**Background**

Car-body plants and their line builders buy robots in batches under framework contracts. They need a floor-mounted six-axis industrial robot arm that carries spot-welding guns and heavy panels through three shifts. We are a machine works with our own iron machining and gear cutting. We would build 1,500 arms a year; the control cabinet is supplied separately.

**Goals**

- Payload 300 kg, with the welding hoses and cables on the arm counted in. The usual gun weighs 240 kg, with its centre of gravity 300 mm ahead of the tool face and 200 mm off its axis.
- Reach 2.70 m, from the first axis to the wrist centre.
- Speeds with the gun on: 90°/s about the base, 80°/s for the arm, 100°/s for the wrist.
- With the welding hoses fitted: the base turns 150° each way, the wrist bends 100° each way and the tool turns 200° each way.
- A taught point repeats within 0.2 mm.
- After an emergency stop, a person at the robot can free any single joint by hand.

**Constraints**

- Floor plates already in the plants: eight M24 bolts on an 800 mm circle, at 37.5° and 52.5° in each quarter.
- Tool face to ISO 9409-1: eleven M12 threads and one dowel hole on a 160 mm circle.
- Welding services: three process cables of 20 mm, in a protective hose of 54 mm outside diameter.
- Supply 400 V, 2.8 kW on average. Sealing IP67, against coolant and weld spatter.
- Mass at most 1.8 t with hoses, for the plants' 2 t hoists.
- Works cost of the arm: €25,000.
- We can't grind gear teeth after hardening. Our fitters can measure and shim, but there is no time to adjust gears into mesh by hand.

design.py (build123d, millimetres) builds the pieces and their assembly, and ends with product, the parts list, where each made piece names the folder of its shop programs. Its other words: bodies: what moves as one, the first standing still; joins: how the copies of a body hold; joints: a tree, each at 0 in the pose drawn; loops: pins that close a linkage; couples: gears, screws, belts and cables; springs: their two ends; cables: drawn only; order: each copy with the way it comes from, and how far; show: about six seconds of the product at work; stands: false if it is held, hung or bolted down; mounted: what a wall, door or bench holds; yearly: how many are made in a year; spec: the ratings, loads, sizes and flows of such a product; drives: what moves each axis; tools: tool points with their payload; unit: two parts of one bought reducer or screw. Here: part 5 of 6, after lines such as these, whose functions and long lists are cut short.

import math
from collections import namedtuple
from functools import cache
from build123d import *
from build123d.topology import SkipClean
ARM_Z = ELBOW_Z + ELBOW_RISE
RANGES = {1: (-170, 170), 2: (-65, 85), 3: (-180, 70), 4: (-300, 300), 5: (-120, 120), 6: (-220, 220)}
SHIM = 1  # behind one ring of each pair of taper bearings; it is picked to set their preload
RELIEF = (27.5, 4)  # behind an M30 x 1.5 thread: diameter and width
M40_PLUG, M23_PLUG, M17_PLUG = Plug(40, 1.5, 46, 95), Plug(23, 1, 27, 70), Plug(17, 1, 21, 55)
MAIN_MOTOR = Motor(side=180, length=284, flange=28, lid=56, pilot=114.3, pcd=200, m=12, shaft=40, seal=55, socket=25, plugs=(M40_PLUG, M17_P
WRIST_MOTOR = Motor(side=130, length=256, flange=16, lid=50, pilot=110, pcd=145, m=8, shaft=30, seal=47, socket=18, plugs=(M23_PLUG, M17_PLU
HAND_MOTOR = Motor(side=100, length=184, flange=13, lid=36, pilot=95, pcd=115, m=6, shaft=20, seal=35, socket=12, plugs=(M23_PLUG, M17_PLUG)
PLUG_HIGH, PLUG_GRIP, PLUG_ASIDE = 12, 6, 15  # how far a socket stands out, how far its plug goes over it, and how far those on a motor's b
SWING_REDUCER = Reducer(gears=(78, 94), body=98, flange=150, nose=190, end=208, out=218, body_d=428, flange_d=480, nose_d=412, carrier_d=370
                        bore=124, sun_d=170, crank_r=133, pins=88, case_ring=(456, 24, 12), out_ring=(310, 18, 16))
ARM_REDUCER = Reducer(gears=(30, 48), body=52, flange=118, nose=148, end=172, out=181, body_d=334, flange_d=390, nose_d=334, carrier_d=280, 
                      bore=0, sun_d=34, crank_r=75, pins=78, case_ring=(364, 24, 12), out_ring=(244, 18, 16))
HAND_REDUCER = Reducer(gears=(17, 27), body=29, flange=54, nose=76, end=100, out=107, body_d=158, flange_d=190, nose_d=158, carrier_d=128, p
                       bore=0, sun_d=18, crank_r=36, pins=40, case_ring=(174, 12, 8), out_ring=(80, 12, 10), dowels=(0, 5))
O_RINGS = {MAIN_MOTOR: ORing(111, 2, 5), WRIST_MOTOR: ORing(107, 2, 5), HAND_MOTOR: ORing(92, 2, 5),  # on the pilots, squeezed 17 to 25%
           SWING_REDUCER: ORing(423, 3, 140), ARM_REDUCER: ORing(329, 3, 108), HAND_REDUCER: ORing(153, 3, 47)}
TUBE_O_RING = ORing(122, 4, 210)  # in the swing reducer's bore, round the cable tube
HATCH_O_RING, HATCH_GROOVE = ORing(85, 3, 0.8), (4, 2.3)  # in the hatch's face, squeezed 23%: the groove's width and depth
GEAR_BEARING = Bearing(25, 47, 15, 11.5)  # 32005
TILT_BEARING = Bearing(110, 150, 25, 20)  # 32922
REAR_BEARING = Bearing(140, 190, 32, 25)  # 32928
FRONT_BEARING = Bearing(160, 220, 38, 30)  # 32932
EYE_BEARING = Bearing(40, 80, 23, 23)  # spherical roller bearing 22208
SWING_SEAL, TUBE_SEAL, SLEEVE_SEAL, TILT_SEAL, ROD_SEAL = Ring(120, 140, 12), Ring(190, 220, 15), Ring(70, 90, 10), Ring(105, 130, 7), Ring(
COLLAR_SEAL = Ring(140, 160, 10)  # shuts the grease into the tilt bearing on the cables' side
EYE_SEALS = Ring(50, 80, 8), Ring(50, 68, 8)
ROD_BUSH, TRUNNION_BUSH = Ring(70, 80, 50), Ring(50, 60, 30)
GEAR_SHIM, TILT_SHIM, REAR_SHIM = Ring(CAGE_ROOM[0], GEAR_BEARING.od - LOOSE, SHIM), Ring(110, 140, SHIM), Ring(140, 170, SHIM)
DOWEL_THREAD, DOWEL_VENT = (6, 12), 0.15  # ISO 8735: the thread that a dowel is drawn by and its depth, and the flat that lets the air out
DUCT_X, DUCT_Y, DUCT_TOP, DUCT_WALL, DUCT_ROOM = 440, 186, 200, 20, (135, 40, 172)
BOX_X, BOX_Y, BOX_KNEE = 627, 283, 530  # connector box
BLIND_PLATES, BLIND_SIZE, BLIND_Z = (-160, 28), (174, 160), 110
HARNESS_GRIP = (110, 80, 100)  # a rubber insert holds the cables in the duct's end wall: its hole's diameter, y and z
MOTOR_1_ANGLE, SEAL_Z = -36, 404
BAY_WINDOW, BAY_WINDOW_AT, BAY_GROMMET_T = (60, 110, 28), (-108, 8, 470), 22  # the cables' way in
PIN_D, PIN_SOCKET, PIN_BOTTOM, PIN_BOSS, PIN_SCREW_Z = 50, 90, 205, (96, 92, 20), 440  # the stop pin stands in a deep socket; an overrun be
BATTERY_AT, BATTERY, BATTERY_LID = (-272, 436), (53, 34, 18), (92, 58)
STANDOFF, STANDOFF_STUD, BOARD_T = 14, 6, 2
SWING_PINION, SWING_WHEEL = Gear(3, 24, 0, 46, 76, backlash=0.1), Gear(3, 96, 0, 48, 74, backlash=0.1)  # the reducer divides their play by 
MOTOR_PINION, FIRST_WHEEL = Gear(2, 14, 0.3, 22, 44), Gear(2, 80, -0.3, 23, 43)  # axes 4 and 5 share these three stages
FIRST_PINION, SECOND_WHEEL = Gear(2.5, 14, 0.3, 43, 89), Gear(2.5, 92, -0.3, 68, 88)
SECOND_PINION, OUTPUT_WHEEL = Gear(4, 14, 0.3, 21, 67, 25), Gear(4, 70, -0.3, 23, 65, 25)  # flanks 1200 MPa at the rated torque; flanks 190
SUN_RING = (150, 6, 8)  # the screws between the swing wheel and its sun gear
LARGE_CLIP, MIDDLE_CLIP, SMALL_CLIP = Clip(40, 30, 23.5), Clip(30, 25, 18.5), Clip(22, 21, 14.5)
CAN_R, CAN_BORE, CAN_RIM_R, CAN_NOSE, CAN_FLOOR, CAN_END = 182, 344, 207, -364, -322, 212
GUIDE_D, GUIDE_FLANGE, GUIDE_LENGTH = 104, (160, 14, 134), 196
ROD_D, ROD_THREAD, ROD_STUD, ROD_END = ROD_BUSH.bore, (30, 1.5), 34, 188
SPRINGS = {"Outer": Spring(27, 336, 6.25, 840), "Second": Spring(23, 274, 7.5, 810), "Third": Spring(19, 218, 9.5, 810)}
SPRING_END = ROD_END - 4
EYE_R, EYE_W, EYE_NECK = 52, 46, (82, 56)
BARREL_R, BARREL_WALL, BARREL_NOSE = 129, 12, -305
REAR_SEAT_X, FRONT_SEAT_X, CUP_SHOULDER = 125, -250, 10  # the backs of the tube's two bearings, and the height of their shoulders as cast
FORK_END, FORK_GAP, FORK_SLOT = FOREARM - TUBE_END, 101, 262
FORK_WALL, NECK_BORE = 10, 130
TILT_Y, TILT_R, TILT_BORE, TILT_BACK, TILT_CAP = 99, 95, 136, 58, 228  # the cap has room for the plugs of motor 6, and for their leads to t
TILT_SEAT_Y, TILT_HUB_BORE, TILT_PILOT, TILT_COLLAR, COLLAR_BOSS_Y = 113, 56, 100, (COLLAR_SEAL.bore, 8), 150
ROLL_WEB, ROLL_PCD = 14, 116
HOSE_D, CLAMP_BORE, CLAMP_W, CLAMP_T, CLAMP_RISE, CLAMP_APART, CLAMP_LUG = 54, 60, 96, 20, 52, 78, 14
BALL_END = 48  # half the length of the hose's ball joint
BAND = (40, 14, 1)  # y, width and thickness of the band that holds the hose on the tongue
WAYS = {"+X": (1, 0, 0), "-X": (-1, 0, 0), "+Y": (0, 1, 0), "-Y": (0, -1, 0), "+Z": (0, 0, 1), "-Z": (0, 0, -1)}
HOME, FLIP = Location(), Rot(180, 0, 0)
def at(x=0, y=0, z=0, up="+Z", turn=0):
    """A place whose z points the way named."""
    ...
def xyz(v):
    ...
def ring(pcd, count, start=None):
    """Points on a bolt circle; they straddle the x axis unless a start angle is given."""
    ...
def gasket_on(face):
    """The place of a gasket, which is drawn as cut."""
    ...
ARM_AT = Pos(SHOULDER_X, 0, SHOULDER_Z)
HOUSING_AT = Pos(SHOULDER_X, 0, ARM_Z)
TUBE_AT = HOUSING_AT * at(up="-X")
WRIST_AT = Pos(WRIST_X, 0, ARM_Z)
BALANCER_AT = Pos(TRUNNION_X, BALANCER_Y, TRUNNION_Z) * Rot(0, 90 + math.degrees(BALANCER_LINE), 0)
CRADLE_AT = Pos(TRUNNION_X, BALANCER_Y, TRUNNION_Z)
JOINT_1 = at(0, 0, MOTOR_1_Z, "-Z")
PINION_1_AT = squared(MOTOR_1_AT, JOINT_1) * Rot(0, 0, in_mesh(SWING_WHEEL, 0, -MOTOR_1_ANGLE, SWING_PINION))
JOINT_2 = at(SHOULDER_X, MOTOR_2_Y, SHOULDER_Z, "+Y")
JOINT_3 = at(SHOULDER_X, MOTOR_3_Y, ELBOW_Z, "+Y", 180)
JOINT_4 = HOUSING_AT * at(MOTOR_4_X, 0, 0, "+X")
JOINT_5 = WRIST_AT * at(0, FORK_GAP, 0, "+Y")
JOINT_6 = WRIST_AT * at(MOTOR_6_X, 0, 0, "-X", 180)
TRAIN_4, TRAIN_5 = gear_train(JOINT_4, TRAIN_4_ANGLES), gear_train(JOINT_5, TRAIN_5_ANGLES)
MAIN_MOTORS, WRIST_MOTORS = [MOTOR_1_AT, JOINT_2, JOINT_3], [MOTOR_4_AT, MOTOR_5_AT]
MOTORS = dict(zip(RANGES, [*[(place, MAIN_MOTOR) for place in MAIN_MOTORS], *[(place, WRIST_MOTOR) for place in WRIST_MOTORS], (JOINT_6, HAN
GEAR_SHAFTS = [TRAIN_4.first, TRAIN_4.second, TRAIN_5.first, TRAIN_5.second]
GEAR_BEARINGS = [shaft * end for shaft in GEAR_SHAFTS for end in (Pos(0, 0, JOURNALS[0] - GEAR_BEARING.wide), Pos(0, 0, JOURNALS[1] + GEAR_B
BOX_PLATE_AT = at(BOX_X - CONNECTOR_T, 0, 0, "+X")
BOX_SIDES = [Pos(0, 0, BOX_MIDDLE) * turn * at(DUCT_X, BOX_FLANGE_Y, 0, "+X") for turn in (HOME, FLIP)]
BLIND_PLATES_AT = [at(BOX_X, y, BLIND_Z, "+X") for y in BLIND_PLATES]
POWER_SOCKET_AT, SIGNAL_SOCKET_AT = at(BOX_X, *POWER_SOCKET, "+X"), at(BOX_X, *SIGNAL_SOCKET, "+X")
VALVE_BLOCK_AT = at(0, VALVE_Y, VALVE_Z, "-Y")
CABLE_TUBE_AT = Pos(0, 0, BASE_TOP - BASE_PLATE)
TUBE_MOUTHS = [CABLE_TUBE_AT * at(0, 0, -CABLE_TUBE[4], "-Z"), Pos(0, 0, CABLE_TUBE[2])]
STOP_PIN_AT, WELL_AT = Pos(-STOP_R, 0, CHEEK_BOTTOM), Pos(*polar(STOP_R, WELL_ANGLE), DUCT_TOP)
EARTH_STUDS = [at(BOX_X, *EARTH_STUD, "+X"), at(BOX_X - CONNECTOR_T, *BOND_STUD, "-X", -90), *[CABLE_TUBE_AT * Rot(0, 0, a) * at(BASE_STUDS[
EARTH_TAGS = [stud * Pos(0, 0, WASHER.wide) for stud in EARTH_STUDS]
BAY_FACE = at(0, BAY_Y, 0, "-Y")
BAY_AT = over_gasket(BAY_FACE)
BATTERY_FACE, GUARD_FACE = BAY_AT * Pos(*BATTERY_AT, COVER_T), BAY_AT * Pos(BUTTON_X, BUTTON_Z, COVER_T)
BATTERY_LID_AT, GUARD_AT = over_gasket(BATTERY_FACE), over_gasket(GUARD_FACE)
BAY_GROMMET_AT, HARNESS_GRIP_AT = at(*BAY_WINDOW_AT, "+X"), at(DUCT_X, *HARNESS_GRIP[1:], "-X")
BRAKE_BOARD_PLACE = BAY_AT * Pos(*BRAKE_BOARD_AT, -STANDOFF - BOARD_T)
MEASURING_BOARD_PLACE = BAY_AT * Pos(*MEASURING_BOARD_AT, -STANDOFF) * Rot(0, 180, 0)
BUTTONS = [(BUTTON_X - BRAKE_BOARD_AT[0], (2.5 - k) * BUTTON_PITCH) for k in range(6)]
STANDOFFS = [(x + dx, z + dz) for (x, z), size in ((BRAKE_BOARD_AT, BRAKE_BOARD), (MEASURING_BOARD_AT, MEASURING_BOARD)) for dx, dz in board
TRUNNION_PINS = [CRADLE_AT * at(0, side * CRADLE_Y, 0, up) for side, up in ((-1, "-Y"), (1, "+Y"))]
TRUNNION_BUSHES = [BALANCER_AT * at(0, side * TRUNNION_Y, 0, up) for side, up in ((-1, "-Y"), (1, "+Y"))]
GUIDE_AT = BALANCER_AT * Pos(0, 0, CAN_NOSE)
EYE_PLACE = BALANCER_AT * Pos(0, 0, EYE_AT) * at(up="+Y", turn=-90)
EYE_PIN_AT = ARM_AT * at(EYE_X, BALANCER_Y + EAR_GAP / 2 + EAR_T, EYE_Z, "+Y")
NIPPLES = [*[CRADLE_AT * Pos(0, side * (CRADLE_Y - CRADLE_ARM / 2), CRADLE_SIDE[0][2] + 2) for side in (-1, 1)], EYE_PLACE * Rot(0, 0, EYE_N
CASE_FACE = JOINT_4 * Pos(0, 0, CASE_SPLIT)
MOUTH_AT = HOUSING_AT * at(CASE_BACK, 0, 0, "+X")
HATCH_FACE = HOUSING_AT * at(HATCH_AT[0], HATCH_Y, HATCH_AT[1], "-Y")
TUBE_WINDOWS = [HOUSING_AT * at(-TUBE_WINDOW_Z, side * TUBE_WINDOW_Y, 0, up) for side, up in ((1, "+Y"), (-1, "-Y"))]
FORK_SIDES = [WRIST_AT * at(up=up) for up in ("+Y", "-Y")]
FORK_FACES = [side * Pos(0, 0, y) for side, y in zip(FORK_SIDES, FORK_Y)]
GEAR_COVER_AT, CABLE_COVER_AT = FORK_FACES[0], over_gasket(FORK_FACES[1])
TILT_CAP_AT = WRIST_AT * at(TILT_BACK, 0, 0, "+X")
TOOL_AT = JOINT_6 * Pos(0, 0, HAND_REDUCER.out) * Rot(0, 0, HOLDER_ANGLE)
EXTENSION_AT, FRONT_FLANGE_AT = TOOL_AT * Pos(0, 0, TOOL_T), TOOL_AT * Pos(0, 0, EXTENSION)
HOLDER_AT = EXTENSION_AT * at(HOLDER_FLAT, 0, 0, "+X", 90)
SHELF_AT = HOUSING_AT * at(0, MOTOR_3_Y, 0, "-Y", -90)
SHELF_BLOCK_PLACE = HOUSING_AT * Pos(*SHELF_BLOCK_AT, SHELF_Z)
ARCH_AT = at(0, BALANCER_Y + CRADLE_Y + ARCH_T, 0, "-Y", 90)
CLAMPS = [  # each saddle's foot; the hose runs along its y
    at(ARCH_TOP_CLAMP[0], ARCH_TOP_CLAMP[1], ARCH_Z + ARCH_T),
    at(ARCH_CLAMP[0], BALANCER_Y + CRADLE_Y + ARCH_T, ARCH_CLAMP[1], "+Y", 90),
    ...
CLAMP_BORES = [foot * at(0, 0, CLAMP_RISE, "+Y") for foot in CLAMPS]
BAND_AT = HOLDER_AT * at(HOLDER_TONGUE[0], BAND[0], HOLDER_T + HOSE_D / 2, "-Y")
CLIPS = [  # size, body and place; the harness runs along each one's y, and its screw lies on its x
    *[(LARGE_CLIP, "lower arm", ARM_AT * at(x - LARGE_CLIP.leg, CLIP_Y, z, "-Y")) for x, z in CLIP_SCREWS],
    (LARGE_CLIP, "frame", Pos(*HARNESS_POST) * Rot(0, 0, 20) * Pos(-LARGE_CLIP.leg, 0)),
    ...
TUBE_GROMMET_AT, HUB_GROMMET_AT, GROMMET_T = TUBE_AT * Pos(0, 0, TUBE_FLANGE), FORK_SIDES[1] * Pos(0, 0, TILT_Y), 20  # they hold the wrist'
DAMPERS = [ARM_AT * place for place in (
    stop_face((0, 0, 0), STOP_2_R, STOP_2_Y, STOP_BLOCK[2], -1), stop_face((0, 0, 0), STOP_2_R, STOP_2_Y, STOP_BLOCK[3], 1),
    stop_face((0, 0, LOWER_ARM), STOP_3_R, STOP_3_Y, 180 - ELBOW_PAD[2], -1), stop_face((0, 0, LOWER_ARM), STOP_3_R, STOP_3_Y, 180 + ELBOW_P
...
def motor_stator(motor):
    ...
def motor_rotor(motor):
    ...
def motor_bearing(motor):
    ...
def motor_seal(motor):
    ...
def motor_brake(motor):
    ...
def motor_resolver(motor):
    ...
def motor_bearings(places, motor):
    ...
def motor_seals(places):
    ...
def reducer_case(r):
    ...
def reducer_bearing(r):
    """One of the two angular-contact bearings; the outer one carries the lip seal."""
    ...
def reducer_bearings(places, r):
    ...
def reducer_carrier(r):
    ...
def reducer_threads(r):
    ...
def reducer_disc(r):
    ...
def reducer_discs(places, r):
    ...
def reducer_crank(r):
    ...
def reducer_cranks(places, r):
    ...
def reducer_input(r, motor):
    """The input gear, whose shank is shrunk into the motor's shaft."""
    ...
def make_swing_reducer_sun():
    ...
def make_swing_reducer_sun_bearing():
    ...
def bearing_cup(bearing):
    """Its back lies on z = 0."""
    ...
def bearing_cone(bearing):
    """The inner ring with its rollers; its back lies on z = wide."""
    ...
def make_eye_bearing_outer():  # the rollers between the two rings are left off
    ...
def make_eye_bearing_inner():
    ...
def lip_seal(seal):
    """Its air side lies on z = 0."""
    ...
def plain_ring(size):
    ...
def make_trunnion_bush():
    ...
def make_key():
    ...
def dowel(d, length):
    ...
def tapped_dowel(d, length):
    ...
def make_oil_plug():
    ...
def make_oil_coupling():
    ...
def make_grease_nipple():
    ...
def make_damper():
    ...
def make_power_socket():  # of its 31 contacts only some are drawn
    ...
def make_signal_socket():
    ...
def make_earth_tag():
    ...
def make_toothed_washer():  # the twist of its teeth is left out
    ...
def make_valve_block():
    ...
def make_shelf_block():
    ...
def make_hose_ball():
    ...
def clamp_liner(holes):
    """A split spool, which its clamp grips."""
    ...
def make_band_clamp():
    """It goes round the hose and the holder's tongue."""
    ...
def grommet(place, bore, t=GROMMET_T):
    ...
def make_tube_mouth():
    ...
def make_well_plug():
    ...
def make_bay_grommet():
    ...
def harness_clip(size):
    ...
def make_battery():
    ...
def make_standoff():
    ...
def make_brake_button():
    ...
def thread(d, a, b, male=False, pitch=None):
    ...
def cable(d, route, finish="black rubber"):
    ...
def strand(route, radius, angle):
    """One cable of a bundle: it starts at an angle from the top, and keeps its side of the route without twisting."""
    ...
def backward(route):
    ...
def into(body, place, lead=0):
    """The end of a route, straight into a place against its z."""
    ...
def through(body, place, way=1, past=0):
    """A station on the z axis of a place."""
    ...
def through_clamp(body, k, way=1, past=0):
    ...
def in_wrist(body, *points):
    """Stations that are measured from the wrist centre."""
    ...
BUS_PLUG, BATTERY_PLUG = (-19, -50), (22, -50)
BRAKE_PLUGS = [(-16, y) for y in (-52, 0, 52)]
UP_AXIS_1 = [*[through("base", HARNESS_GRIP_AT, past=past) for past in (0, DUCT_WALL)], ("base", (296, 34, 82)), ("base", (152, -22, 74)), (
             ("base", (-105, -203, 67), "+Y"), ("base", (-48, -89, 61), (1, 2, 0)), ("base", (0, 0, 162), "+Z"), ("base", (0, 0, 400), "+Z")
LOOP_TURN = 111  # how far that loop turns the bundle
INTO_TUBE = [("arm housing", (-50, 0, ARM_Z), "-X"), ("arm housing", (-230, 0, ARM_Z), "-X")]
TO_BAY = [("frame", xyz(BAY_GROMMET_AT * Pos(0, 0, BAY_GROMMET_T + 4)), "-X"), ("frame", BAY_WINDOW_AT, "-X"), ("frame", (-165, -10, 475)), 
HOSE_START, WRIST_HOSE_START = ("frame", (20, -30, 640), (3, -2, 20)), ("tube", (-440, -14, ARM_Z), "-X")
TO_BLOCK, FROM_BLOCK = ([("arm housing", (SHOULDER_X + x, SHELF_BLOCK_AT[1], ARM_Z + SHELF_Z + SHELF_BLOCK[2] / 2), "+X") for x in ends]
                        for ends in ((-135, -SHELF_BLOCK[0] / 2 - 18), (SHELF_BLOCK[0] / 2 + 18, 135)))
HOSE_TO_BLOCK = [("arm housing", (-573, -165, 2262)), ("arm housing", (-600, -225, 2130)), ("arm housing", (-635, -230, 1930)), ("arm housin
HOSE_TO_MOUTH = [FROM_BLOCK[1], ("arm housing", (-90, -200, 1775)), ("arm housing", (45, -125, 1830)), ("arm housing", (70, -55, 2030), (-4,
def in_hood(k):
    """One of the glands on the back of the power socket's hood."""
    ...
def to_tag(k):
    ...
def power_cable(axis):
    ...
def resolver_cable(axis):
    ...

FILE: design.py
def dress_cables(k):
    """One of the three process cables, where it runs outside the hose. Their ends, and the valve block, are left for the user to connect"""
    lower = [("base", (BOX_X, BLIND_PLATES[1], BLIND_Z), "-X"), *UP_AXIS_1, HOSE_START]
    rear = [HOSE_TO_MOUTH[-1], *INTO_TUBE, WRIST_HOSE_START]
    return [cable(20, strand(lower, 13, LOOP_TURN + 120 * k)), *[cable(20, strand(route, 12, 120 * k + 30)) for route in (TO_BLOCK, FROM_BLOCK, backward(rear))]]


def cabinet_cable(d, start, k, end):
    return cable(d, [*backward(into("base", start, 20)), *strand(UP_AXIS_1, 40, LOOP_TURN + 290 + 20 * k), *strand(TO_BAY, 36, 27 - 18 * k), *into("frame", end, 40)])


CABLES = [
    *[power_cable(axis) for axis in RANGES], *[resolver_cable(axis) for axis in RANGES],
    cabinet_cable(9, SIGNAL_SOCKET_AT * Pos(0, 0, -18) * FLIP, 0, MEASURING_BOARD_PLACE * Pos(*BUS_PLUG, BOARD_T)),
    *[cabinet_cable(6, in_hood(6 + k), k + 1, BRAKE_BOARD_PLACE * Pos(*plug) * FLIP) for k, plug in enumerate(BRAKE_PLUGS)],
    *[cable(6, [*start, *strand(UP_AXIS_1[:2], 40, LOOP_TURN + angle), ("base", (320, 50 + 30 * k, 148)), *[through("base", EARTH_TAGS[k + 2] * place) for place in (at(0, -29, 52, "-Y"), at(0, -53, 28, "-Z"))], *to_tag(k + 3)], "#8fb320 plastic")
      for k, (start, angle) in enumerate(((backward(into("base", in_hood(10), 12)), 265), ([*backward(to_tag(2)), ("base", (580, 150, 166))], 15)))],  # earth
    cable(3, [*backward(into("frame", BATTERY_LID_AT * FLIP * Pos(0, 0, BATTERY[2]), 25)), ("frame", (-273, -165, 465)), *into("frame", MEASURING_BOARD_PLACE * Pos(*BATTERY_PLUG, BOARD_T), 22)]),
    *[c for k in range(3) for c in dress_cables(k)],
    # The hose lies low over the balancer, where the lower arm comes within 10 of it when it leans fully back. Ties hold its open ends to the cables
    cable(HOSE_D, [HOSE_START, ("frame", (70, -45, 850)), ("frame", (240, -45, 985)), ("frame", (420, -42, 1000), "+X"), ("frame", (519, -1, 1000)), *[through_clamp("frame", 1, past=past) for past in (-12, 12)],
                   ("frame", (560, 230, 986), "+Y"), ("frame", (560, 388, 986), "+Y"), ("frame", (560, 480, 948)), ("frame", (560, 518, 856), "-Z"), ("frame", (450, 492, 640)),
                   *[through_clamp("frame", 2, past=past) for past in (-80, 0)], ("frame", (-120, 492, 520)), ("lower arm", (-400, 485, 700)), ("lower arm", (-490, 458, 1050)),
                   through_clamp("lower arm", 3, -1), through_clamp("lower arm", 4, -1), ("lower arm", (-560, 450, 1850)), ("arm housing", (-660, 405, 2080)), ("arm housing", (-610, 230, 2290)),
                   through_clamp("arm housing", 5, -1), *HOSE_TO_BLOCK]),
    cable(HOSE_D, HOSE_TO_MOUTH),
    # The corrugated hose is gripped on the tube and at the tool. Its loop is 905 long, and needs 865 with axis 6 at the end of its range; it slides in the ball joint, and the bow behind that gives 30 more and springs back.
    # It bends to a radius of 95, and the process cables inside it are left out
    cable(HOSE_D, [WRIST_HOSE_START, ("tube", (-600, -16, ARM_Z), "-X"), ("tube", (-735, -70, ARM_Z), (-5, -4, 0)), ("tube", (-820, -130, ARM_Z), (-5, -2, 0)), *[through_clamp("tube", 6, past=past) for past in (-12, 12)],
                   *in_wrist("tube", (520, -193, 16), (440, -250, 44), (369, -272, 42)), *[through_clamp("tube", 7, past=past) for past in (-BALL_END, BALL_END)], *in_wrist("tube", (23, -277, -28)),
                   *in_wrist("tilt housing", (-114, -392, -132), (-219, -416, -132), (-307, -379, -77), (-329, -252, 30)), *[through("tool flange", BAND_AT, past=past) for past in (-20, BAND[0])]]),
]


# ================================================================ copies
def screw_places(m, length):
    return [s.place * Pos(x, y, s.grip) for s in S.values() if (s.m, s.length) == (m, length) for x, y in s.points]


def screw_copies(name):
    """The names of the screws of one set."""
    size = lambda s: (s.m, s.length)
    before = sum(len(s.points) for s in list(S.values())[:list(S).index(name)] if size(s) == size(S[name]))
    return [f"Screw M{S[name].m}x{S[name].length}-{before + k + 1}" for k in range(len(S[name].points))]


def dowel_name(dowels):
    return "Dowel" if dowels.d == 8 else f"Dowel {dowels.d}x{dowels.length}"


def dowel_places(d, length):
    return [s.place * Pos(x, y, -s.sunk) for s in D.values() if (s.d, s.length) == (d, length) for x, y in s.points]


def dowel_copies(name):
    before = sum(len(s.points) for s in list(D.values())[:list(D).index(name)] if dowel_name(s) == dowel_name(D[name]))
    return [f"{dowel_name(D[name])}-{before + k + 1}" for k in range(len(D[name].points))]


def plug_places(plug):
    return [place * socket(motor, motor.plugs.index(plug)) for place, motor in MOTORS.values() if plug in motor.plugs]


def plug_copies(axis):
    """The power plug and the resolver plug of an axis."""
    return [f"Plug M{plug.thread}-{sum(plug in MOTORS[k][1].plugs for k in MOTORS if k <= axis)}" for plug in MOTORS[axis][1].plugs]


def clip_places(size):
    return [place for clip, _, place in CLIPS if clip is size]


def copies(piece, *numbers):
    return [f"{piece}-{k}" for k in numbers or (1,)]


def motor_fixed(size, k=1):
    return [f"{size} motor {part}-{k}" for part in ("housing", "lid", "stator", "brake", "resolver", "seal")] + copies(f"{size} motor bearing", 2 * k - 1, 2 * k)


def reducer_fixed(size, k=1):
    return [f"{size} reducer case-{k}", *copies(f"{size} reducer bearing", 2 * k - 1, 2 * k)]


def reducer_output(size, k=1):
    return [f"{size} reducer carrier-{k}", *copies(f"{size} reducer disc", 2 * k - 1, 2 * k), *copies(f"{size} reducer crank", 3 * k - 2, 3 * k - 1, 3 * k)]


def bearing(name, *numbers):
    return copies(f"{name} bearing cup", *numbers) + copies(f"{name} bearing cone", *numbers)


def clamp(*numbers):
    return copies("Clamp saddle", *numbers) + copies("Clamp cap", *numbers)


ARM_JOINTS = [JOINT_2, JOINT_3]
SEATED_KEYS = [shaft * way.place for shaft, way in zip(GEAR_SHAFTS, KEYWAYS * 2)]
TILT_BEARINGS = [side * Pos(0, 0, TILT_SEAT_Y) for side in FORK_SIDES]
FRONT_BEARING_AT, REAR_BEARING_AT = HOUSING_AT * at(FRONT_SEAT_X, 0, 0, "-X"), HOUSING_AT * at(REAR_SEAT_X, 0, 0, "+X")
OIL_PLUGS = [SWING_PLUGS[0], *FRAME_PLUGS, HOUSING_PLUGS[0], *CASE_PLUGS, *GEAR_PLUGS, *CORE_PLUGS, *CABLE_PLUGS, *SWING_PLUGS[1:], *TILT_PLUGS]
CLIP_COPIES = [*copies("Harness clip", 1, 2, 3), "Middle harness clip-1", "Harness clip-4", *copies("Small harness clip", 1, 2)]
GEAR_SHIMS = [cup * Pos(0, 0, -SHIM) for cup in GEAR_BEARINGS[1::2]]
EYE_SEALS_AT = [EYE_PLACE * side * Pos(0, 0, -EYE_W / 2) for side in (FLIP, HOME)]
LINED_CLAMPS = (1, 2, 3, 4, 5, 6)

if __name__ == "__main__":
    placed = lambda places, piece: [piece.located(place) for place in places]
    assembly = Compound(children=[
        HOME * make_base(),  # Base-1
        FLOOR_PLATE_AT * make_floor_plate(),  # Floor plate-1
        *placed(BOX_SIDES, make_box_side()),  # Box side
        BOX_PLATE_AT * make_connector_plate(),  # Connector plate-1
        *placed(BLIND_PLATES_AT, make_blind_plate()),  # Blind plate
        BOX_LID_AT * make_box_lid(),  # Box lid-1
        POWER_SOCKET_AT * make_power_socket(),  # Power socket-1
        SIGNAL_SOCKET_AT * make_signal_socket(),  # Signal socket-1
        *placed(EARTH_STUDS, make_toothed_washer()),  # Toothed washer
        *placed(EARTH_TAGS, make_earth_tag()),  # Earth tag
        VALVE_BLOCK_AT * make_valve_block(),  # Valve block-1
        CABLE_TUBE_AT * make_cable_tube(),  # Cable tube-1
        *placed(TUBE_MOUTHS, make_tube_mouth()),  # Tube mouth
        HARNESS_GRIP_AT * grommet(HARNESS_GRIP_AT, HARNESS_GRIP[0], DUCT_WALL),  # Harness grip-1
        WELL_AT * make_well_plug(),  # Well plug-1
        JOINT_1 * reducer_case(SWING_REDUCER),  # Swing reducer case-1
        JOINT_1 * reducer_carrier(SWING_REDUCER),  # Swing reducer carrier-1
        *placed(reducer_bearings([JOINT_1], SWING_REDUCER), reducer_bearing(SWING_REDUCER)),  # Swing reducer bearing
        *placed(reducer_discs([JOINT_1], SWING_REDUCER), reducer_disc(SWING_REDUCER)),  # Swing reducer disc
        *placed(reducer_cranks([JOINT_1], SWING_REDUCER), reducer_crank(SWING_REDUCER)),  # Swing reducer crank
        JOINT_1 * make_swing_reducer_sun(),  # Swing reducer sun-1
        JOINT_1 * make_swing_reducer_sun_bearing(),  # Swing reducer sun bearing-1
        JOINT_1 * make_swing_wheel(),  # Swing wheel-1
        PINION_1_AT * make_swing_pinion(),  # Swing pinion-1
        at(0, 0, SEAL_Z, "-Z") * lip_seal(SWING_SEAL),  # Swing seal-1
        HOME * make_frame(),  # Frame-1
        STOP_PIN_AT * make_stop_pin(),  # Stop pin-1
        *placed(MAIN_MOTORS, motor_housing(MAIN_MOTOR)),  # Main motor housing
        *placed(MAIN_MOTORS, motor_lid(MAIN_MOTOR)),  # Main motor lid
        *placed(MAIN_MOTORS, motor_stator(MAIN_MOTOR)),  # Main motor stator
        *placed(MAIN_MOTORS, motor_rotor(MAIN_MOTOR)),  # Main motor rotor
        *placed(motor_bearings(MAIN_MOTORS, MAIN_MOTOR), motor_bearing(MAIN_MOTOR)),  # Main motor bearing
        *placed(motor_seals(MAIN_MOTORS), motor_seal(MAIN_MOTOR)),  # Main motor seal
        *placed(MAIN_MOTORS, motor_brake(MAIN_MOTOR)),  # Main motor brake
        *placed(MAIN_MOTORS, motor_resolver(MAIN_MOTOR)),  # Main motor resolver
        *placed(ARM_JOINTS, reducer_case(ARM_REDUCER)),  # Arm reducer case
        *placed(ARM_JOINTS, reducer_carrier(ARM_REDUCER)),  # Arm reducer carrier
        *placed(reducer_bearings(ARM_JOINTS, ARM_REDUCER), reducer_bearing(ARM_REDUCER)),  # Arm reducer bearing
        *placed(reducer_discs(ARM_JOINTS, ARM_REDUCER), reducer_disc(ARM_REDUCER)),  # Arm reducer disc
        *placed(reducer_cranks(ARM_JOINTS, ARM_REDUCER), reducer_crank(ARM_REDUCER)),  # Arm reducer crank
        *placed(ARM_JOINTS, reducer_input(ARM_REDUCER, MAIN_MOTOR)),  # Arm reducer input
        BAY_GROMMET_AT * make_bay_grommet(),  # Bay grommet-1
        gasket_on(BAY_FACE) * make_bay_gasket(),  # Bay gasket-1
        gasket_on(BATTERY_FACE) * make_battery_gasket(),  # Battery gasket-1
        gasket_on(GUARD_FACE) * make_button_gasket(),  # Button gasket-1
        BAY_AT * make_bay_cover(),  # Bay cover-1
        BATTERY_LID_AT * make_battery_lid(),  # Battery lid-1
        BATTERY_LID_AT * FLIP * make_battery(),  # Battery-1
        GUARD_AT * make_button_guard(),  # Button guard-1
        *placed([BAY_AT * Pos(x, z) for x, z in STANDOFFS], make_standoff()),  # Standoff
        BRAKE_BOARD_PLACE * make_brake_board(),  # Brake board-1
        *placed([BRAKE_BOARD_PLACE * Pos(x, y, BOARD_T) for x, y in BUTTONS], make_brake_button()),  # Brake button
        MEASURING_BOARD_PLACE * make_measuring_board(),  # Measuring board-1
        CRADLE_AT * make_cradle(),  # Cradle-1
        *placed(TRUNNION_PINS, make_trunnion_pin()),  # Trunnion pin
        *placed(TRUNNION_BUSHES, make_trunnion_bush()),  # Trunnion bush
        BALANCER_AT * make_balancer_housing(),  # Balancer housing-1
        GUIDE_AT * make_guide_sleeve(),  # Guide sleeve-1
        *placed([GUIDE_AT * Pos(0, 0, z) for z in GUIDE_BUSHES], plain_ring(ROD_BUSH)),  # Rod bush
        GUIDE_AT * Pos(0, 0, -GUIDE_FLANGE[1]) * lip_seal(ROD_SEAL),  # Rod seal-1
        BALANCER_AT * Pos(0, 0, CAN_FLOOR) * make_outer_spring(),  # Outer spring-1
        BALANCER_AT * Pos(0, 0, CAN_FLOOR) * make_second_spring(),  # Second spring-1
        BALANCER_AT * Pos(0, 0, CAN_FLOOR) * make_third_spring(),  # Third spring-1
        BALANCER_AT * make_balancer_rod(),  # Balancer rod-1
        BALANCER_AT * Pos(0, 0, SPRING_END) * make_piston(),  # Piston-1
        EYE_PLACE * make_rod_eye(),  # Rod eye-1
        EYE_PLACE * make_eye_bearing_outer(),  # Eye bearing outer-1
        EYE_PLACE * make_eye_bearing_inner(),  # Eye bearing inner-1
        EYE_PLACE * FLIP * Pos(0, 0, EYE_BEARING.wide / 2) * make_eye_spacer(),  # Eye spacer-1
        EYE_SEALS_AT[0] * lip_seal(EYE_SEALS[0]),  # Large eye seal-1
        EYE_SEALS_AT[1] * lip_seal(EYE_SEALS[1]),  # Small eye seal-1
        EYE_PIN_AT * make_eye_pin(),  # Eye pin-1
        REAR_PLATE_AT * make_rear_plate(),  # Rear plate-1
        REAR_CAP_AT * make_rear_cap(),  # Rear cap-1
        ARM_AT * make_lower_arm(),  # Lower arm-1
        *placed(DAMPERS, make_damper()),  # Damper
        *placed(clip_places(LARGE_CLIP), harness_clip(LARGE_CLIP)),  # Harness clip
        *placed(clip_places(MIDDLE_CLIP), harness_clip(MIDDLE_CLIP)),  # Middle harness clip
        *placed(clip_places(SMALL_CLIP), harness_clip(SMALL_CLIP)),  # Small harness clip
        TUBE_GROMMET_AT * grommet(TUBE_GROMMET_AT, NECK_BORE),  # Tube grommet-1
        HUB_GROMMET_AT * grommet(HUB_GROMMET_AT, TILT_HUB_BORE),  # Hub grommet-1
        HOUSING_AT * make_arm_housing(),  # Arm housing-1
        *placed(o_ring_places([HATCH_FACE], HATCH_O_RING), o_ring(HATCH_O_RING)),  # Hatch O-ring
        HATCH_FACE * make_hatch(),  # Hatch-1
        CASE_FACE * make_case_cover(),  # Case cover-1
        MOUTH_AT * make_cable_sleeve(),  # Cable sleeve-1
        MOUTH_AT * make_cable_mouth(),  # Cable mouth-1
        TUBE_AT * make_tube(),  # Tube-1
        TUBE_WINDOWS[0] * make_window_cover(),  # Window cover-1
        HOUSING_AT * at(BARREL_NOSE, 0, 0, "+X") * lip_seal(TUBE_SEAL),  # Tube seal-1
        FRONT_BEARING_AT * bearing_cup(FRONT_BEARING),  # Front bearing cup-1
        FRONT_BEARING_AT * bearing_cone(FRONT_BEARING),  # Front bearing cone-1
        REAR_BEARING_AT * bearing_cup(REAR_BEARING),  # Rear bearing cup-1
        REAR_BEARING_AT * bearing_cone(REAR_BEARING),  # Rear bearing cone-1
        REAR_BEARING_AT * Pos(0, 0, REAR_BEARING.wide) * plain_ring(REAR_SHIM),  # Rear shim-1
        JOINT_4 * make_roll_wheel(),  # Roll wheel-1
        JOINT_4 * Pos(0, 0, ROLL_FACE + ROLL_WEB - SLEEVE_SEAL.wide) * lip_seal(SLEEVE_SEAL),  # Sleeve seal-1
        *placed(WRIST_MOTORS, motor_housing(WRIST_MOTOR)),  # Wrist motor housing
        *placed(WRIST_MOTORS, motor_lid(WRIST_MOTOR)),  # Wrist motor lid
        *placed(WRIST_MOTORS, motor_stator(WRIST_MOTOR)),  # Wrist motor stator
        *placed(WRIST_MOTORS, motor_rotor(WRIST_MOTOR)),  # Wrist motor rotor
        *placed(motor_bearings(WRIST_MOTORS, WRIST_MOTOR), motor_bearing(WRIST_MOTOR)),  # Wrist motor bearing
        *placed(motor_seals(WRIST_MOTORS), motor_seal(WRIST_MOTOR)),  # Wrist motor seal
        *placed(WRIST_MOTORS, motor_brake(WRIST_MOTOR)),  # Wrist motor brake
        *placed(WRIST_MOTORS, motor_resolver(WRIST_MOTOR)),  # Wrist motor resolver
        *placed([TRAIN_4.motor, TRAIN_5.motor], make_motor_pinion()),  # Motor pinion
        *placed(GEAR_SHAFTS[::2], make_first_shaft()),  # First shaft
        *placed(GEAR_SHAFTS[::2], make_first_wheel()),  # First wheel
        *placed(GEAR_SHAFTS[1::2], make_second_shaft()),  # Second shaft
        *placed(GEAR_SHAFTS[1::2], make_second_wheel()),  # Second wheel
        *placed(SEATED_KEYS, make_key()),  # Key
        *placed(GEAR_BEARINGS, bearing_cup(GEAR_BEARING)),  # Gear bearing cup
        *placed(GEAR_BEARINGS, bearing_cone(GEAR_BEARING)),  # Gear bearing cone
        *placed(GEAR_SHIMS, plain_ring(GEAR_SHIM)),  # Gear shim
        WRIST_AT * make_fork(),  # Fork-1
        gasket_on(FORK_FACES[1]) * make_wrist_gasket(),  # Wrist gasket-1
        GEAR_COVER_AT * make_gear_cover(),  # Gear cover-1
        CABLE_COVER_AT * make_cable_cover(),  # Cable cover-1
        *placed([side * Pos(0, 0, FORK_GAP) for side in FORK_SIDES], lip_seal(TILT_SEAL)),  # Tilt seal
        FORK_SIDES[1] * Pos(0, 0, COLLAR_BOSS_Y - 1) * FLIP * lip_seal(COLLAR_SEAL),  # Collar seal-1
        *placed(TILT_BEARINGS, bearing_cup(TILT_BEARING)),  # Tilt bearing cup
        *placed(TILT_BEARINGS, bearing_cone(TILT_BEARING)),  # Tilt bearing cone
        *placed([cone * Pos(0, 0, TILT_BEARING.wide) for cone in TILT_BEARINGS], plain_ring(TILT_SHIM)),  # Tilt shim
        *placed(FORK_SIDES, make_tilt_hub()),  # Tilt hub
        JOINT_5 * make_tilt_wheel(),  # Tilt wheel-1
        WRIST_AT * make_tilt_housing(),  # Tilt housing-1
        TILT_CAP_AT * make_tilt_cap(),  # Tilt cap-1
        JOINT_6 * motor_housing(HAND_MOTOR),  # Hand motor housing-1
        JOINT_6 * motor_lid(HAND_MOTOR),  # Hand motor lid-1
        JOINT_6 * motor_stator(HAND_MOTOR),  # Hand motor stator-1
        JOINT_6 * motor_rotor(HAND_MOTOR),  # Hand motor rotor-1
        *placed(motor_bearings([JOINT_6], HAND_MOTOR), motor_bearing(HAND_MOTOR)),  # Hand motor bearing
        *placed(motor_seals([JOINT_6]), motor_seal(HAND_MOTOR)),  # Hand motor seal
        JOINT_6 * motor_brake(HAND_MOTOR),  # Hand motor brake-1
        JOINT_6 * motor_resolver(HAND_MOTOR),  # Hand motor resolver-1
        JOINT_6 * reducer_case(HAND_REDUCER),  # Hand reducer case-1
        JOINT_6 * reducer_carrier(HAND_REDUCER),  # Hand reducer carrier-1
        *placed(reducer_bearings([JOINT_6], HAND_REDUCER), reducer_bearing(HAND_REDUCER)),  # Hand reducer bearing
        *placed(reducer_discs([JOINT_6], HAND_REDUCER), reducer_disc(HAND_REDUCER)),  # Hand reducer disc
        *placed(reducer_cranks([JOINT_6], HAND_REDUCER), reducer_crank(HAND_REDUCER)),  # Hand reducer crank
        JOINT_6 * reducer_input(HAND_REDUCER, HAND_MOTOR),  # Hand reducer input-1

        *placed([TOOL_AT, FRONT_FLANGE_AT], make_tool_flange()),  # Tool flange
        EXTENSION_AT * make_flange_extension(),  # Flange extension-1
        *placed(plug_places(M40_PLUG), motor_plug(M40_PLUG)),  # Plug M40
        *placed(plug_places(M23_PLUG), motor_plug(M23_PLUG)),  # Plug M23
        *placed(plug_places(M17_PLUG), motor_plug(M17_PLUG)),  # Plug M17
        *placed(o_ring_places(MAIN_MOTORS, O_RINGS[MAIN_MOTOR]), o_ring(O_RINGS[MAIN_MOTOR])),  # Main motor O-ring
        *placed(o_ring_places(WRIST_MOTORS, O_RINGS[WRIST_MOTOR]), o_ring(O_RINGS[WRIST_MOTOR])),  # Wrist motor O-ring
        *placed(o_ring_places([JOINT_6], O_RINGS[HAND_MOTOR]), o_ring(O_RINGS[HAND_MOTOR])),  # Hand motor O-ring
        *placed(o_ring_places([JOINT_1], O_RINGS[SWING_REDUCER]), o_ring(O_RINGS[SWING_REDUCER])),  # Swing reducer O-ring
        *placed(o_ring_places(ARM_JOINTS, O_RINGS[ARM_REDUCER]), o_ring(O_RINGS[ARM_REDUCER])),  # Arm reducer O-ring
        *placed(o_ring_places([JOINT_6], O_RINGS[HAND_REDUCER]), o_ring(O_RINGS[HAND_REDUCER])),  # Hand reducer O-ring
        *placed(o_ring_places([JOINT_1], TUBE_O_RING), o_ring(TUBE_O_RING)),  # Cable tube O-ring
        *placed(OIL_PLUGS, make_oil_plug()),  # Oil plug
        *placed(COUPLINGS, make_oil_coupling()),  # Oil coupling
        *placed(NIPPLES, make_grease_nipple()),  # Grease nipple
        *placed(dowel_places(8, 16), dowel(8, 16)),  # Dowel
        *placed(dowel_places(10, 30), tapped_dowel(10, 30)),  # Dowel 10x30
        *placed(dowel_places(12, 40), tapped_dowel(12, 40)),  # Dowel 12x40
        *placed(dowel_places(12, 90), tapped_dowel(12, 90)),  # Dowel 12x90
        ARCH_AT * make_dress_arch(),  # Dress arch-1
        SHELF_AT * make_dress_shelf(),  # Dress shelf-1
        SHELF_BLOCK_PLACE * make_shelf_block(),  # Connection block-1
        HOLDER_AT * make_clamp_holder(),  # Clamp holder-1
        *placed([foot * CLAMP_LAID for foot in CLAMPS], make_clamp_saddle()),  # Clamp saddle
        *placed([foot * CLAMP_LAID for foot in CLAMPS], make_clamp_cap()),  # Clamp cap
        *placed([CLAMP_BORES[k - 1] for k in LINED_CLAMPS], clamp_liner([(HOSE_D, [(0, 0)])])),  # Hose liner
        CLAMP_BORES[6] * make_hose_ball(),  # Hose ball-1
        BAND_AT * make_band_clamp(),  # Band clamp-1
        *placed(screw_places(3, 6), screw(3, 6)),  # Screw M3x6
        *placed(screw_places(3, 8), screw(3, 8)),  # Screw M3x8
        *placed(screw_places(3, 12), screw(3, 12)),  # Screw M3x12
        *placed(screw_places(3, 16), screw(3, 16)),  # Screw M3x16
        *placed(screw_places(4, 10), screw(4, 10)),  # Screw M4x10
        *placed(screw_places(5, 8), screw(5, 8)),  # Screw M5x8
        *placed(screw_places(5, 10), screw(5, 10)),  # Screw M5x10
        *placed(screw_places(5, 12), screw(5, 12)),  # Screw M5x12
        *placed(screw_places(6, 8), screw(6, 8)),  # Screw M6x8
        *placed(screw_places(6, 12), screw(6, 12)),  # Screw M6x12
        *placed(screw_places(6, 16), screw(6, 16)),  # Screw M6x16
        *placed(screw_places(6, 20), screw(6, 20)),  # Screw M6x20
        *placed(screw_places(8, 20), screw(8, 20)),  # Screw M8x20
        *placed(screw_places(8, 25), screw(8, 25)),  # Screw M8x25
        *placed(screw_places(8, 30), screw(8, 30)),  # Screw M8x30
        *placed(screw_places(8, 35), screw(8, 35)),  # Screw M8x35
        *placed(screw_places(8, 40), screw(8, 40)),  # Screw M8x40
        *placed(screw_places(8, 75), screw(8, 75)),  # Screw M8x75
        *placed(screw_places(8, 80), screw(8, 80)),  # Screw M8x80
        *placed(screw_places(10, 25), screw(10, 25)),  # Screw M10x25
        *placed(screw_places(12, 30), screw(12, 30)),  # Screw M12x30
        *placed(screw_places(12, 40), screw(12, 40)),  # Screw M12x40
        *placed(screw_places(12, 45), screw(12, 45)),  # Screw M12x45
        *placed(screw_places(12, 50), screw(12, 50)),  # Screw M12x50
        *placed(screw_places(12, 70), screw(12, 70)),  # Screw M12x70
        *placed(screw_places(12, 90), screw(12, 90)),  # Screw M12x90
        *placed(screw_places(16, 60), screw(16, 60)),  # Screw M16x60
        *placed(screw_places(16, 80), screw(16, 80)),  # Screw M16x80
    ])


# ================================================================ the product
WHITE, BLACK, STEEL = "#e4e4df paint", "#1c1c1c paint", "ground steel"
SCREWED = {  # the threads by which made pieces screw together
    "Balancer rod": thread(ROD_THREAD[0], (0, 0, ROD_FRONT - RELIEF[1]), (0, 0, ROD_FRONT - ROD_STUD), True, ROD_THREAD[1]),
    "Rod eye": thread(ROD_THREAD[0], (EYE_LENGTH, 0, 0), (EYE_LENGTH - ROD_STUD - 3, 0, 0), False, ROD_THREAD[1]),
}
IRON, ALLOY, GEAR_STEEL, SHAFT_STEEL, SHEET = "ductile iron", "aluminium A356", "case-hardening steel 16MnCr5", "alloy steel 42CrMo4", "mild steel S235"


def made(material, finish, *names):
    return {name: {"folder": name.lower().replace(" ", "_"), "material": material, "finish": finish, **({"threads": [SCREWED[name]]} if name in SCREWED else {})} for name in names}


def unit(name, parts, threads=None):
    """The pieces of one bought unit: piece, material, finish, grams."""
    return {piece: {"bought": name, "material": material, "finish": finish, "grams": grams, **({"threads": threads[piece]} if piece in (threads or {}) else {})} for piece, material, finish, grams in parts}


def motor_unit(size, motor, name, grams):
    parts = (("housing", "aluminium", WHITE), ("lid", "aluminium", WHITE), ("stator", "electrical steel and copper", "copper"), ("rotor", "steel and magnets", STEEL),
             ("bearing", "bearing steel", STEEL), ("brake", "steel", "blackened steel"), ("resolver", "steel and copper", "brass"), ("seal", "rubber FKM", "black rubber"))
    return unit(name, [(f"{size} motor {part}", material, finish, g) for (part, material, finish), g in zip(parts, grams)], {f"{size} motor lid": socket_threads(motor)})


def plug_unit(plug, contacts, grams):
    name = f"Plug M{plug.thread}"
    return unit(f"keyed circular plug M{plug.thread}, straight, {contacts}, IP67", [(name, "zinc", "black plastic", grams)], {name: [thread(plug.thread, (0, 0, -PLUG_GRIP), (0, 0, 0), False, plug.pitch)]})


def dowel_unit(d, length, grams):
    return unit(f"hardened dowel pin {d} m6 x {length} with inside thread M{DOWEL_THREAD[0]} and air flat, steel, ISO 8735", [(f"Dowel {d}x{length}", "hardened steel", STEEL, grams)])


def reducer_unit(size, name, reducer, grams, driven="input", outside="blackened steel"):
    parts = (("case", outside), ("carrier", STEEL), ("bearing", STEEL), ("disc", STEEL), ("crank", STEEL), (driven, STEEL), ("sun bearing", STEEL))
    threads = {f"{size} reducer carrier": reducer_threads(reducer), f"{size} reducer sun": [thread(SUN_RING[2], (x, y, SWING_WHEEL.z1), (x, y, SWING_WHEEL.z1 + 15)) for x, y in ring(*SUN_RING[:2])]}
    return unit(name, [(f"{size} reducer {part}", "hardened steel", finish, g) for (part, finish), g in zip(parts, grams)], threads)


def bearing_unit(name, number, size, grams):
    return unit(f"taper roller bearing {number}, {size.bore} x {size.od} x {size.wide}", [(f"{name} bearing {part}", "bearing steel 100Cr6", STEEL, g) for part, g in zip(("cup", "cone"), grams)])


def seal_unit(name, size, grams):
    return unit(f"lip seal {size.bore} x {size.od} x {size.wide}, NBR", [(name, "rubber NBR", "black rubber", grams)])


def shim_unit(name, size, grams):
    return unit(f"shim ring {size.bore} x {size.od:g} x {size.wide}, steel", [(name, "steel", "bright steel", grams)])


def way_of(place):
    return [round(c, 6) + 0.0 for c in place.z_axis.direction]


def hinge(name, on, moves, place, axis=None, limits=None):
    return {"name": name, "type": "hinge", "on": on, "moves": moves, "at": xyz(place), "axis": axis or way_of(place), **({"range": list(limits)} if limits else {})}


def stage(follows, drive, wheel, pinion, between):
    return {"follows": follows, "drive": drive, "ratio": -wheel.teeth / pinion.teeth, "between": between}


def train_couples(name, axis, k, wheel):
    return [stage(f"{name} second", f"axis {axis}", OUTPUT_WHEEL, SECOND_PINION, [f"Second shaft-{k}", wheel]),
            stage(f"{name} first", f"{name} second", SECOND_WHEEL, FIRST_PINION, [f"First shaft-{k}", f"Second wheel-{k}"]),
            stage(f"rotor {axis}", f"{name} first", FIRST_WHEEL, MOTOR_PINION, [f"Motor pinion-{k}", f"First wheel-{k}"])]


def train_bodies(name, axis, k):
    return {f"{name} first": [f"First shaft-{k}", f"First wheel-{k}", f"Key-{2 * k - 1}", *copies("Gear bearing cone", 4 * k - 3, 4 * k - 2)],
            f"{name} second": [f"Second shaft-{k}", f"Second wheel-{k}", f"Key-{2 * k}", *copies("Gear bearing cone", 4 * k - 1, 4 * k)],
            f"rotor {axis}": [f"Wrist motor rotor-{k}", f"Motor pinion-{k}"]}


def train_joins(k, housing, cover):
    seats = [(4 * k - 3, "First", housing), (4 * k - 2, "First", cover), (4 * k - 1, "Second", housing), (4 * k, "Second", cover)]
    return [[f"Motor pinion-{k}", f"Wrist motor rotor-{k}"], *[[f"{stage} wheel-{k}", f"{stage} shaft-{k}"] for stage in ("First", "Second")],
            *[pair for n, stage, seat in seats for pair in ([f"Gear bearing cup-{n}", seat], [f"Gear bearing cone-{n}", f"{stage} shaft-{k}"])]]


# Order of assembly.
def put(what, way=None, travel=0):
    step = {"put": [what] if isinstance(what, str) else what}
    return step | ({"from": way_of(way) if isinstance(way, Location) else list(WAYS[way]), "travel": travel} if way is not None else {})


def fasten(*names):
    return [put(screw_copies(name), S[name].place, S[name].length + 2) for name in names]


def fit(what, name, travel=20):
    """Lays a piece on its joint face, and screws it down."""
    return [put(what, S[name].place, travel), *fasten(name)]


def group(name, first, *steps):
    return {"group": name, "steps": [put(first), *steps]}


def motor_copies(size, k=1):
    return [*motor_fixed(size, k), f"{size} motor rotor-{k}"]


def reducer_copies(size, k=1, driven="input"):
    return [*reducer_fixed(size, k), *reducer_output(size, k), f"{size} reducer {driven}-{k}"]


def fit_motor(axis, size, k, joint, travel, *pinion):
    """A motor gets its O-ring and its pinion on the bench."""
    return [group(f"motor {axis}", motor_copies(size, k), put(f"{size} motor O-ring-{k}", joint, 12), *[put(copy, joint, 40) for copy in pinion]), *fit(f"@motor {axis}", f"motor {axis}", travel)]


def plug_in(*axes):
    return [put(copy, MOTORS[axis][0] * socket(MOTORS[axis][1], signal), PLUG_GRIP + 4) for axis in axes for signal, copy in enumerate(plug_copies(axis))]


def fit_reducer(size, k, joint, screws, travel):
    return [group(screws, reducer_copies(size, k), put(f"{size} reducer O-ring-{k}", joint * FLIP, 140)), *fit(f"@{screws}", screws, travel)]


def fit_sealed(gasket, cover, name, travel=20):
    return [put(gasket, S[name].place, 20), *fit(cover, name, travel)]


def fit_clamp(k, liner):
    return [put(f"Clamp saddle-{k}", CLAMPS[k - 1], 20), put(liner, CLAMPS[k - 1], 60), *fit(f"Clamp cap-{k}", f"clamp {k}", 70)]


def fit_dowels(name):
    return put(dowel_copies(name), D[name].place, D[name].length + 2)


def fit_clip(k, travel=20):
    return fit(CLIP_COPIES[k - 1], f"clip {k}", travel)


def fit_earth(k):
    return [put(f"Toothed washer-{k}", EARTH_STUDS[k - 1], 10), *fit(f"Earth tag-{k}", f"earth {k}", 10)]


def fit_train(k, axis, joint):
    inner = (4 * k - 3, 4 * k - 1)
    steps = [*fit_motor(axis, "Wrist", k, joint, 320, f"Motor pinion-{k}"), *[put(bearing("Gear", n), joint, 80) for n in inner]]
    for n, (stage, side) in enumerate((("First", joint * FLIP), ("Second", joint))):
        key = 2 * k - 1 + n
        steps += [group(f"{stage} gear {axis}", f"{stage} shaft-{k}", put(f"Key-{key}", SEATED_KEYS[key - 1], 10), put(f"{stage} wheel-{k}", side, 45)), put(f"@{stage} gear {axis}", joint, 110)]
    return [*steps, *[put(bearing("Gear", n + 1), joint, 20) for n in inner], put(copies("Gear shim", 2 * k - 1, 2 * k), joint, 20)]


def fit_plugs(*numbers):
    return [put(f"Oil plug-{k}", OIL_PLUGS[k - 1], 20) for k in numbers]


def fit_coupling(k):
    return put(f"Oil coupling-{k}", COUPLINGS[k - 1], 16)


def fit_nipple(k):
    return put(f"Grease nipple-{k}", NIPPLES[k - 1], 8)


# The cables are threaded in before their grommets, clips, clamps and covers close on them, and the gear cases are filled with oil before their last plugs go in
ORDER = [
    put("Base-1"), fit_coupling(1),
    group("swing reducer", [*reducer_copies("Swing", driven="sun"), "Swing reducer sun bearing-1"], put("Swing reducer O-ring-1", "+Z", 70), put("Cable tube O-ring-1", "-Z", 14),
          *fit("Swing wheel-1", "swing wheel")),
    group("turret", "Frame-1", put("Swing seal-1", "-Z", 130), *fit("@swing reducer", "swing case", 120), put("Stop pin-1", "-Z", PIN_SOCKET + 5), *fasten("stop pin"),
          *fit_plugs(1, 2, 3, 14, 15), fit_coupling(2), *fit_clip(3), *fit_clip(4)),
    put("@turret", "+Z", 100), *fasten("swing carrier"), *fit("Cable tube-1", "cable tube", 260), put("Tube mouth-1", "-Z", 20), put("Tube mouth-2", "+Z", 20),
    put("Harness grip-1", "+X", 30), put("Well plug-1", "+Z", 20),
    put("Bay grommet-1") | {"path": [[BAY_GROMMET_T + 30, 0, 10], [0, 0, 500]]},
    *fit_motor(1, "Main", 1, JOINT_1, 90, "Swing pinion-1"), *fit_reducer("Arm", 1, JOINT_2, "shoulder case", 160), *fit_motor(2, "Main", 2, JOINT_2, 200),
    group("lower arm", "Lower arm-1", *[put(f"Damper-{k + 1}", place, 16) for k, place in enumerate(DAMPERS)], *fit_clip(1, 240), *fit_clip(2, 240)),
    *fit("@lower arm", "shoulder carrier", 130),
    fit_dowels("cradle"), *fit("Cradle-1", "cradle"), fit_nipple(1), fit_nipple(2),
    group("guide", "Guide sleeve-1", put("Rod bush-1", BALANCER_AT * FLIP, 60), put("Rod bush-2", BALANCER_AT, 60), put("Rod seal-1", BALANCER_AT * FLIP, 12)),
    group("rod", "Balancer rod-1", *fit("Piston-1", "piston", 30)),
    group("eye", "Rod eye-1", put("Small eye seal-1", "+Y", 50), put(["Eye bearing outer-1", "Eye bearing inner-1"], "+Y", 40), put("Large eye seal-1", "+Y", 12),
          put("Eye spacer-1", "-Y", 20), fit_nipple(3)),
    # The balancer is closed in a guarded press, and held drawn out by a tool while its pins go in
    group("balancer", "Balancer housing-1", *[put(f"Trunnion bush-{k + 1}", place, 40) for k, place in enumerate(TRUNNION_BUSHES)], *fit("@guide", "guide", 210),
          *[put(f"{name} spring-1", BALANCER_AT, 550) for name in SPRINGS], put("@rod", BALANCER_AT, 640), put("@eye", BALANCER_AT * FLIP, 40),
          *fit("Rear plate-1", "rear plate"), *fit("Rear cap-1", "rear cap")),
    put("@balancer", "+Z", 500), *fit("Trunnion pin-1", "left trunnion", 68), *fit("Trunnion pin-2", "right trunnion", 68), *fasten("left grease way", "right grease way"), *fit("Eye pin-1", "eye pin", 125),
    group("tube", "Tube-1", put("Tube seal-1", "+X", 480), put(bearing("Front"), "+X", 460), *fit("Window cover-1", "window cover"), put("Tube grommet-1", "-X", 40)),
    group("roll wheel", "Roll wheel-1", put("Sleeve seal-1", "+X", 30)),
    group("case cover", "Case cover-1", put("Cable sleeve-1", "+X", 140), *fit("Cable mouth-1", "mouth"), *fit_plugs(5, 6)),
    group("hatch", "Hatch-1", put("Hatch O-ring-1", "+Y", 10)),
    group("upper arm", "Arm housing-1", put("@tube", "-X", 480), put(bearing("Rear"), "+X", 90), put("Rear shim-1", "+X", 60),
          *fit("@roll wheel", "roll wheel", 60), fit_dowels("roll wheel"),
          *fit_reducer("Arm", 2, JOINT_3, "elbow case", 200), *fit_motor(3, "Main", 3, JOINT_3, 400), *fit_plugs(4), fit_coupling(3), *fit_clip(5),
          *fit_train(1, 4, JOINT_4), fit_dowels("case cover"), *fit("@case cover", "case cover", 70), *fit_clip(6), *fit("@hatch", "hatch")),
    put("@upper arm", "-Y", 80), *fasten("elbow carrier"), *plug_in(1, 2, 3, 4),
    group("tilt housing", "Tilt housing-1", *fit_reducer("Hand", 1, JOINT_6, "hand case", 90), *fit_motor(6, "Hand", 1, JOINT_6, 170), *plug_in(6), *fit("Tilt cap-1", "tilt cap", TILT_CAP - TILT_BACK),
          *fit("Tool flange-1", "tool flange"), fit_dowels("tool flange"), *fit_plugs(16, 17)),
    group("gear cover", "Gear cover-1", *fit_plugs(7, 8)),
    group("wrist", "Fork-1", *fit_plugs(9, 10, 11), *fit_clip(7, 60), *[put(what, side, 70) for k, side in enumerate(FORK_SIDES) for what in (f"Tilt seal-{k + 1}", bearing("Tilt", k + 1), f"Tilt shim-{k + 1}")], put("@tilt housing", "-X", 420),
          *fit("Tilt hub-2", "tilt hub", 80), put("Collar seal-1", "-Y", 40), put("Hub grommet-1", "-Y", 80), put("Tilt hub-1", "+Y", 90),
          *fit("Tilt wheel-1", "tilt wheel", 60), fit_dowels("tilt wheel"),
          *fit_train(2, 5, JOINT_5), fit_dowels("gear cover"), *fit("@gear cover", "gear cover", 40), *plug_in(5), *fit_sealed("Wrist gasket-1", "Cable cover-1", "cable cover"), *fit_plugs(12, 13)),
    put("@wrist", "-X", 40), *[put(copy) | {"path": [[S["wrist"].length + 2, 0, 0], xyz((S["wrist"].place * Pos(x, y)).position - S["wrist"].place.position)]} for copy, (x, y) in zip(screw_copies("wrist"), S["wrist"].points)],
    group("brake board", "Brake board-1", put(copies("Brake button", *range(1, 7)), "-Y", 10)),
    group("battery", "Battery lid-1", *fit("Battery-1", "battery")),
    group("bay cover", "Bay cover-1", *fit_sealed("Button gasket-1", "Button guard-1", "button guard"), *fasten("guard rails"),
          put(copies("Standoff", *range(1, 9)), "+Y", 10), put("@brake board", "+Y", 30), *fit("Measuring board-1", "boards")),
    *fit_sealed("Bay gasket-1", "@bay cover", "bay cover", 40), *fit_sealed("Battery gasket-1", "@battery", "battery lid", 30),
    group("connector plate", "Connector plate-1", *fit_earth(2)),
    *fit_earth(3), *fit_earth(4), *fit("Floor plate-1", "floor plate", 10), put("Box side-1", "+X", 20), *fit("Box side-2", "box sides"), *fit("@connector plate", "box plate"),
    *fit("Power socket-1", "power socket", 70), *fit("Signal socket-1", "signal socket", 30), *fit_earth(1), *fit(copies("Blind plate", 1, 2), "blind plates"), *fit("Box lid-1", "box lid"), *fasten("lid edge"),
    *fit("Valve block-1", "valve block"), *fit("Dress arch-1", "arch"), *fit("Dress shelf-1", "shelf"), put("Connection block-1", "-Y", 130), *fasten("shelf block"),
    *fit("Flange extension-1", "extension"), fit_dowels("extension"), *fit("Tool flange-2", "front flange"), fit_dowels("front flange"), *fit("Clamp holder-1", "holder", 60), put("Band clamp-1", BAND_AT * FLIP, 25),
    *[step for n, k in enumerate(LINED_CLAMPS, 1) for step in fit_clamp(k, f"Hose liner-{n}")], *fit_clamp(7, "Hose ball-1"),
]

BODIES = {
    "base": ["Base-1"],
    "frame": ["Frame-1", "Stop pin-1", "Swing seal-1", *reducer_fixed("Swing"), *reducer_fixed("Arm", 1), *motor_fixed("Main", 1), *motor_fixed("Main", 2), *copies("Oil plug", 1, 2, 3, 14, 15), "Oil coupling-2",
              "Bay cover-1", "Battery lid-1", "Battery-1", "Button guard-1", *copies("Standoff", *range(1, 9)), "Brake board-1", *copies("Brake button", *range(1, 7)), "Measuring board-1",
              "Bay grommet-1", "Bay gasket-1", "Battery gasket-1", "Button gasket-1", "Swing reducer O-ring-1", "Arm reducer O-ring-1", *copies("Main motor O-ring", 1, 2),
              "Cradle-1", *copies("Trunnion pin", 1, 2), *copies("Grease nipple", 1, 2), "Dress arch-1", *clamp(1, 2), *copies("Hose liner", 1, 2), *plug_copies(1), *plug_copies(2)],
    "swing gear": ["Swing reducer sun-1", "Swing wheel-1"],
    "rotor 1": ["Main motor rotor-1", "Swing pinion-1"],
    "rotor 2": ["Main motor rotor-2", "Arm reducer input-1"],
    "balancer": ["Balancer housing-1", *copies("Trunnion bush", 1, 2), "Guide sleeve-1", *copies("Rod bush", 1, 2), "Rod seal-1", *[f"{name} spring-1" for name in SPRINGS], "Rear plate-1", "Rear cap-1"],
    "rod": ["Balancer rod-1", "Piston-1", "Rod eye-1", "Eye bearing outer-1", "Large eye seal-1", "Small eye seal-1", "Grease nipple-3"],
    "lower arm": ["Lower arm-1", *reducer_output("Arm", 1), *reducer_output("Arm", 2), *copies("Damper", 1, 2, 3, 4, 5), "Eye pin-1", "Eye bearing inner-1", "Eye spacer-1",
                  *clamp(3, 4), *copies("Hose liner", 3, 4)],
    "arm housing": ["Arm housing-1", *reducer_fixed("Arm", 2), *motor_fixed("Main", 3), *motor_fixed("Wrist", 1), "Hatch-1", "Case cover-1", "Cable sleeve-1", "Cable mouth-1", "Tube seal-1",
                    "Front bearing cup-1", "Rear bearing cup-1", *copies("Gear bearing cup", 1, 2, 3, 4), *copies("Oil plug", 4, 5, 6), "Oil coupling-3", "Dress shelf-1", "Connection block-1", *clamp(5), "Hose liner-5",
                    "Hatch O-ring-1", *copies("Gear shim", 1, 2), "Arm reducer O-ring-2", "Main motor O-ring-3", "Wrist motor O-ring-1", *plug_copies(3), *plug_copies(4)],
    "rotor 3": ["Main motor rotor-3", "Arm reducer input-2"],
    "tube": ["Tube-1", "Window cover-1", "Front bearing cone-1", "Rear bearing cone-1", "Roll wheel-1", "Sleeve seal-1", "Fork-1", "Gear cover-1", "Cable cover-1", *motor_fixed("Wrist", 2),
             *copies("Tilt seal", 1, 2), *copies("Tilt bearing cup", 1, 2), *copies("Gear bearing cup", 5, 6, 7, 8), *copies("Oil plug", *range(7, 14)), *clamp(6, 7), "Hose liner-6", "Hose ball-1",
             "Rear shim-1", *copies("Gear shim", 3, 4), "Wrist gasket-1", "Wrist motor O-ring-2", "Collar seal-1", "Tube grommet-1", *plug_copies(5)],
    **train_bodies("roll", 4, 1),
    "tilt housing": ["Tilt housing-1", "Tilt cap-1", *copies("Tilt hub", 1, 2), *copies("Tilt bearing cone", 1, 2), "Tilt wheel-1", *motor_fixed("Hand"), *reducer_fixed("Hand"),
                     *copies("Tilt shim", 1, 2), "Hand motor O-ring-1", "Hand reducer O-ring-1", *copies("Oil plug", 16, 17), "Hub grommet-1", *plug_copies(6)],
    **train_bodies("tilt", 5, 2),
    "tool flange": [*copies("Tool flange", 1, 2), *reducer_output("Hand"), "Flange extension-1", "Clamp holder-1", "Band clamp-1"],
    "rotor 6": ["Hand motor rotor-1", "Hand reducer input-1"],
}
FASTENERS = [*[(body, screw_copies(name)) for name, (body, _) in SCREWS.items()], *[(body, dowel_copies(name)) for name, (body, _) in DOWELS.items()], *[(body, [copy]) for (_, body, _), copy in zip(CLIPS, CLIP_COPIES)]]
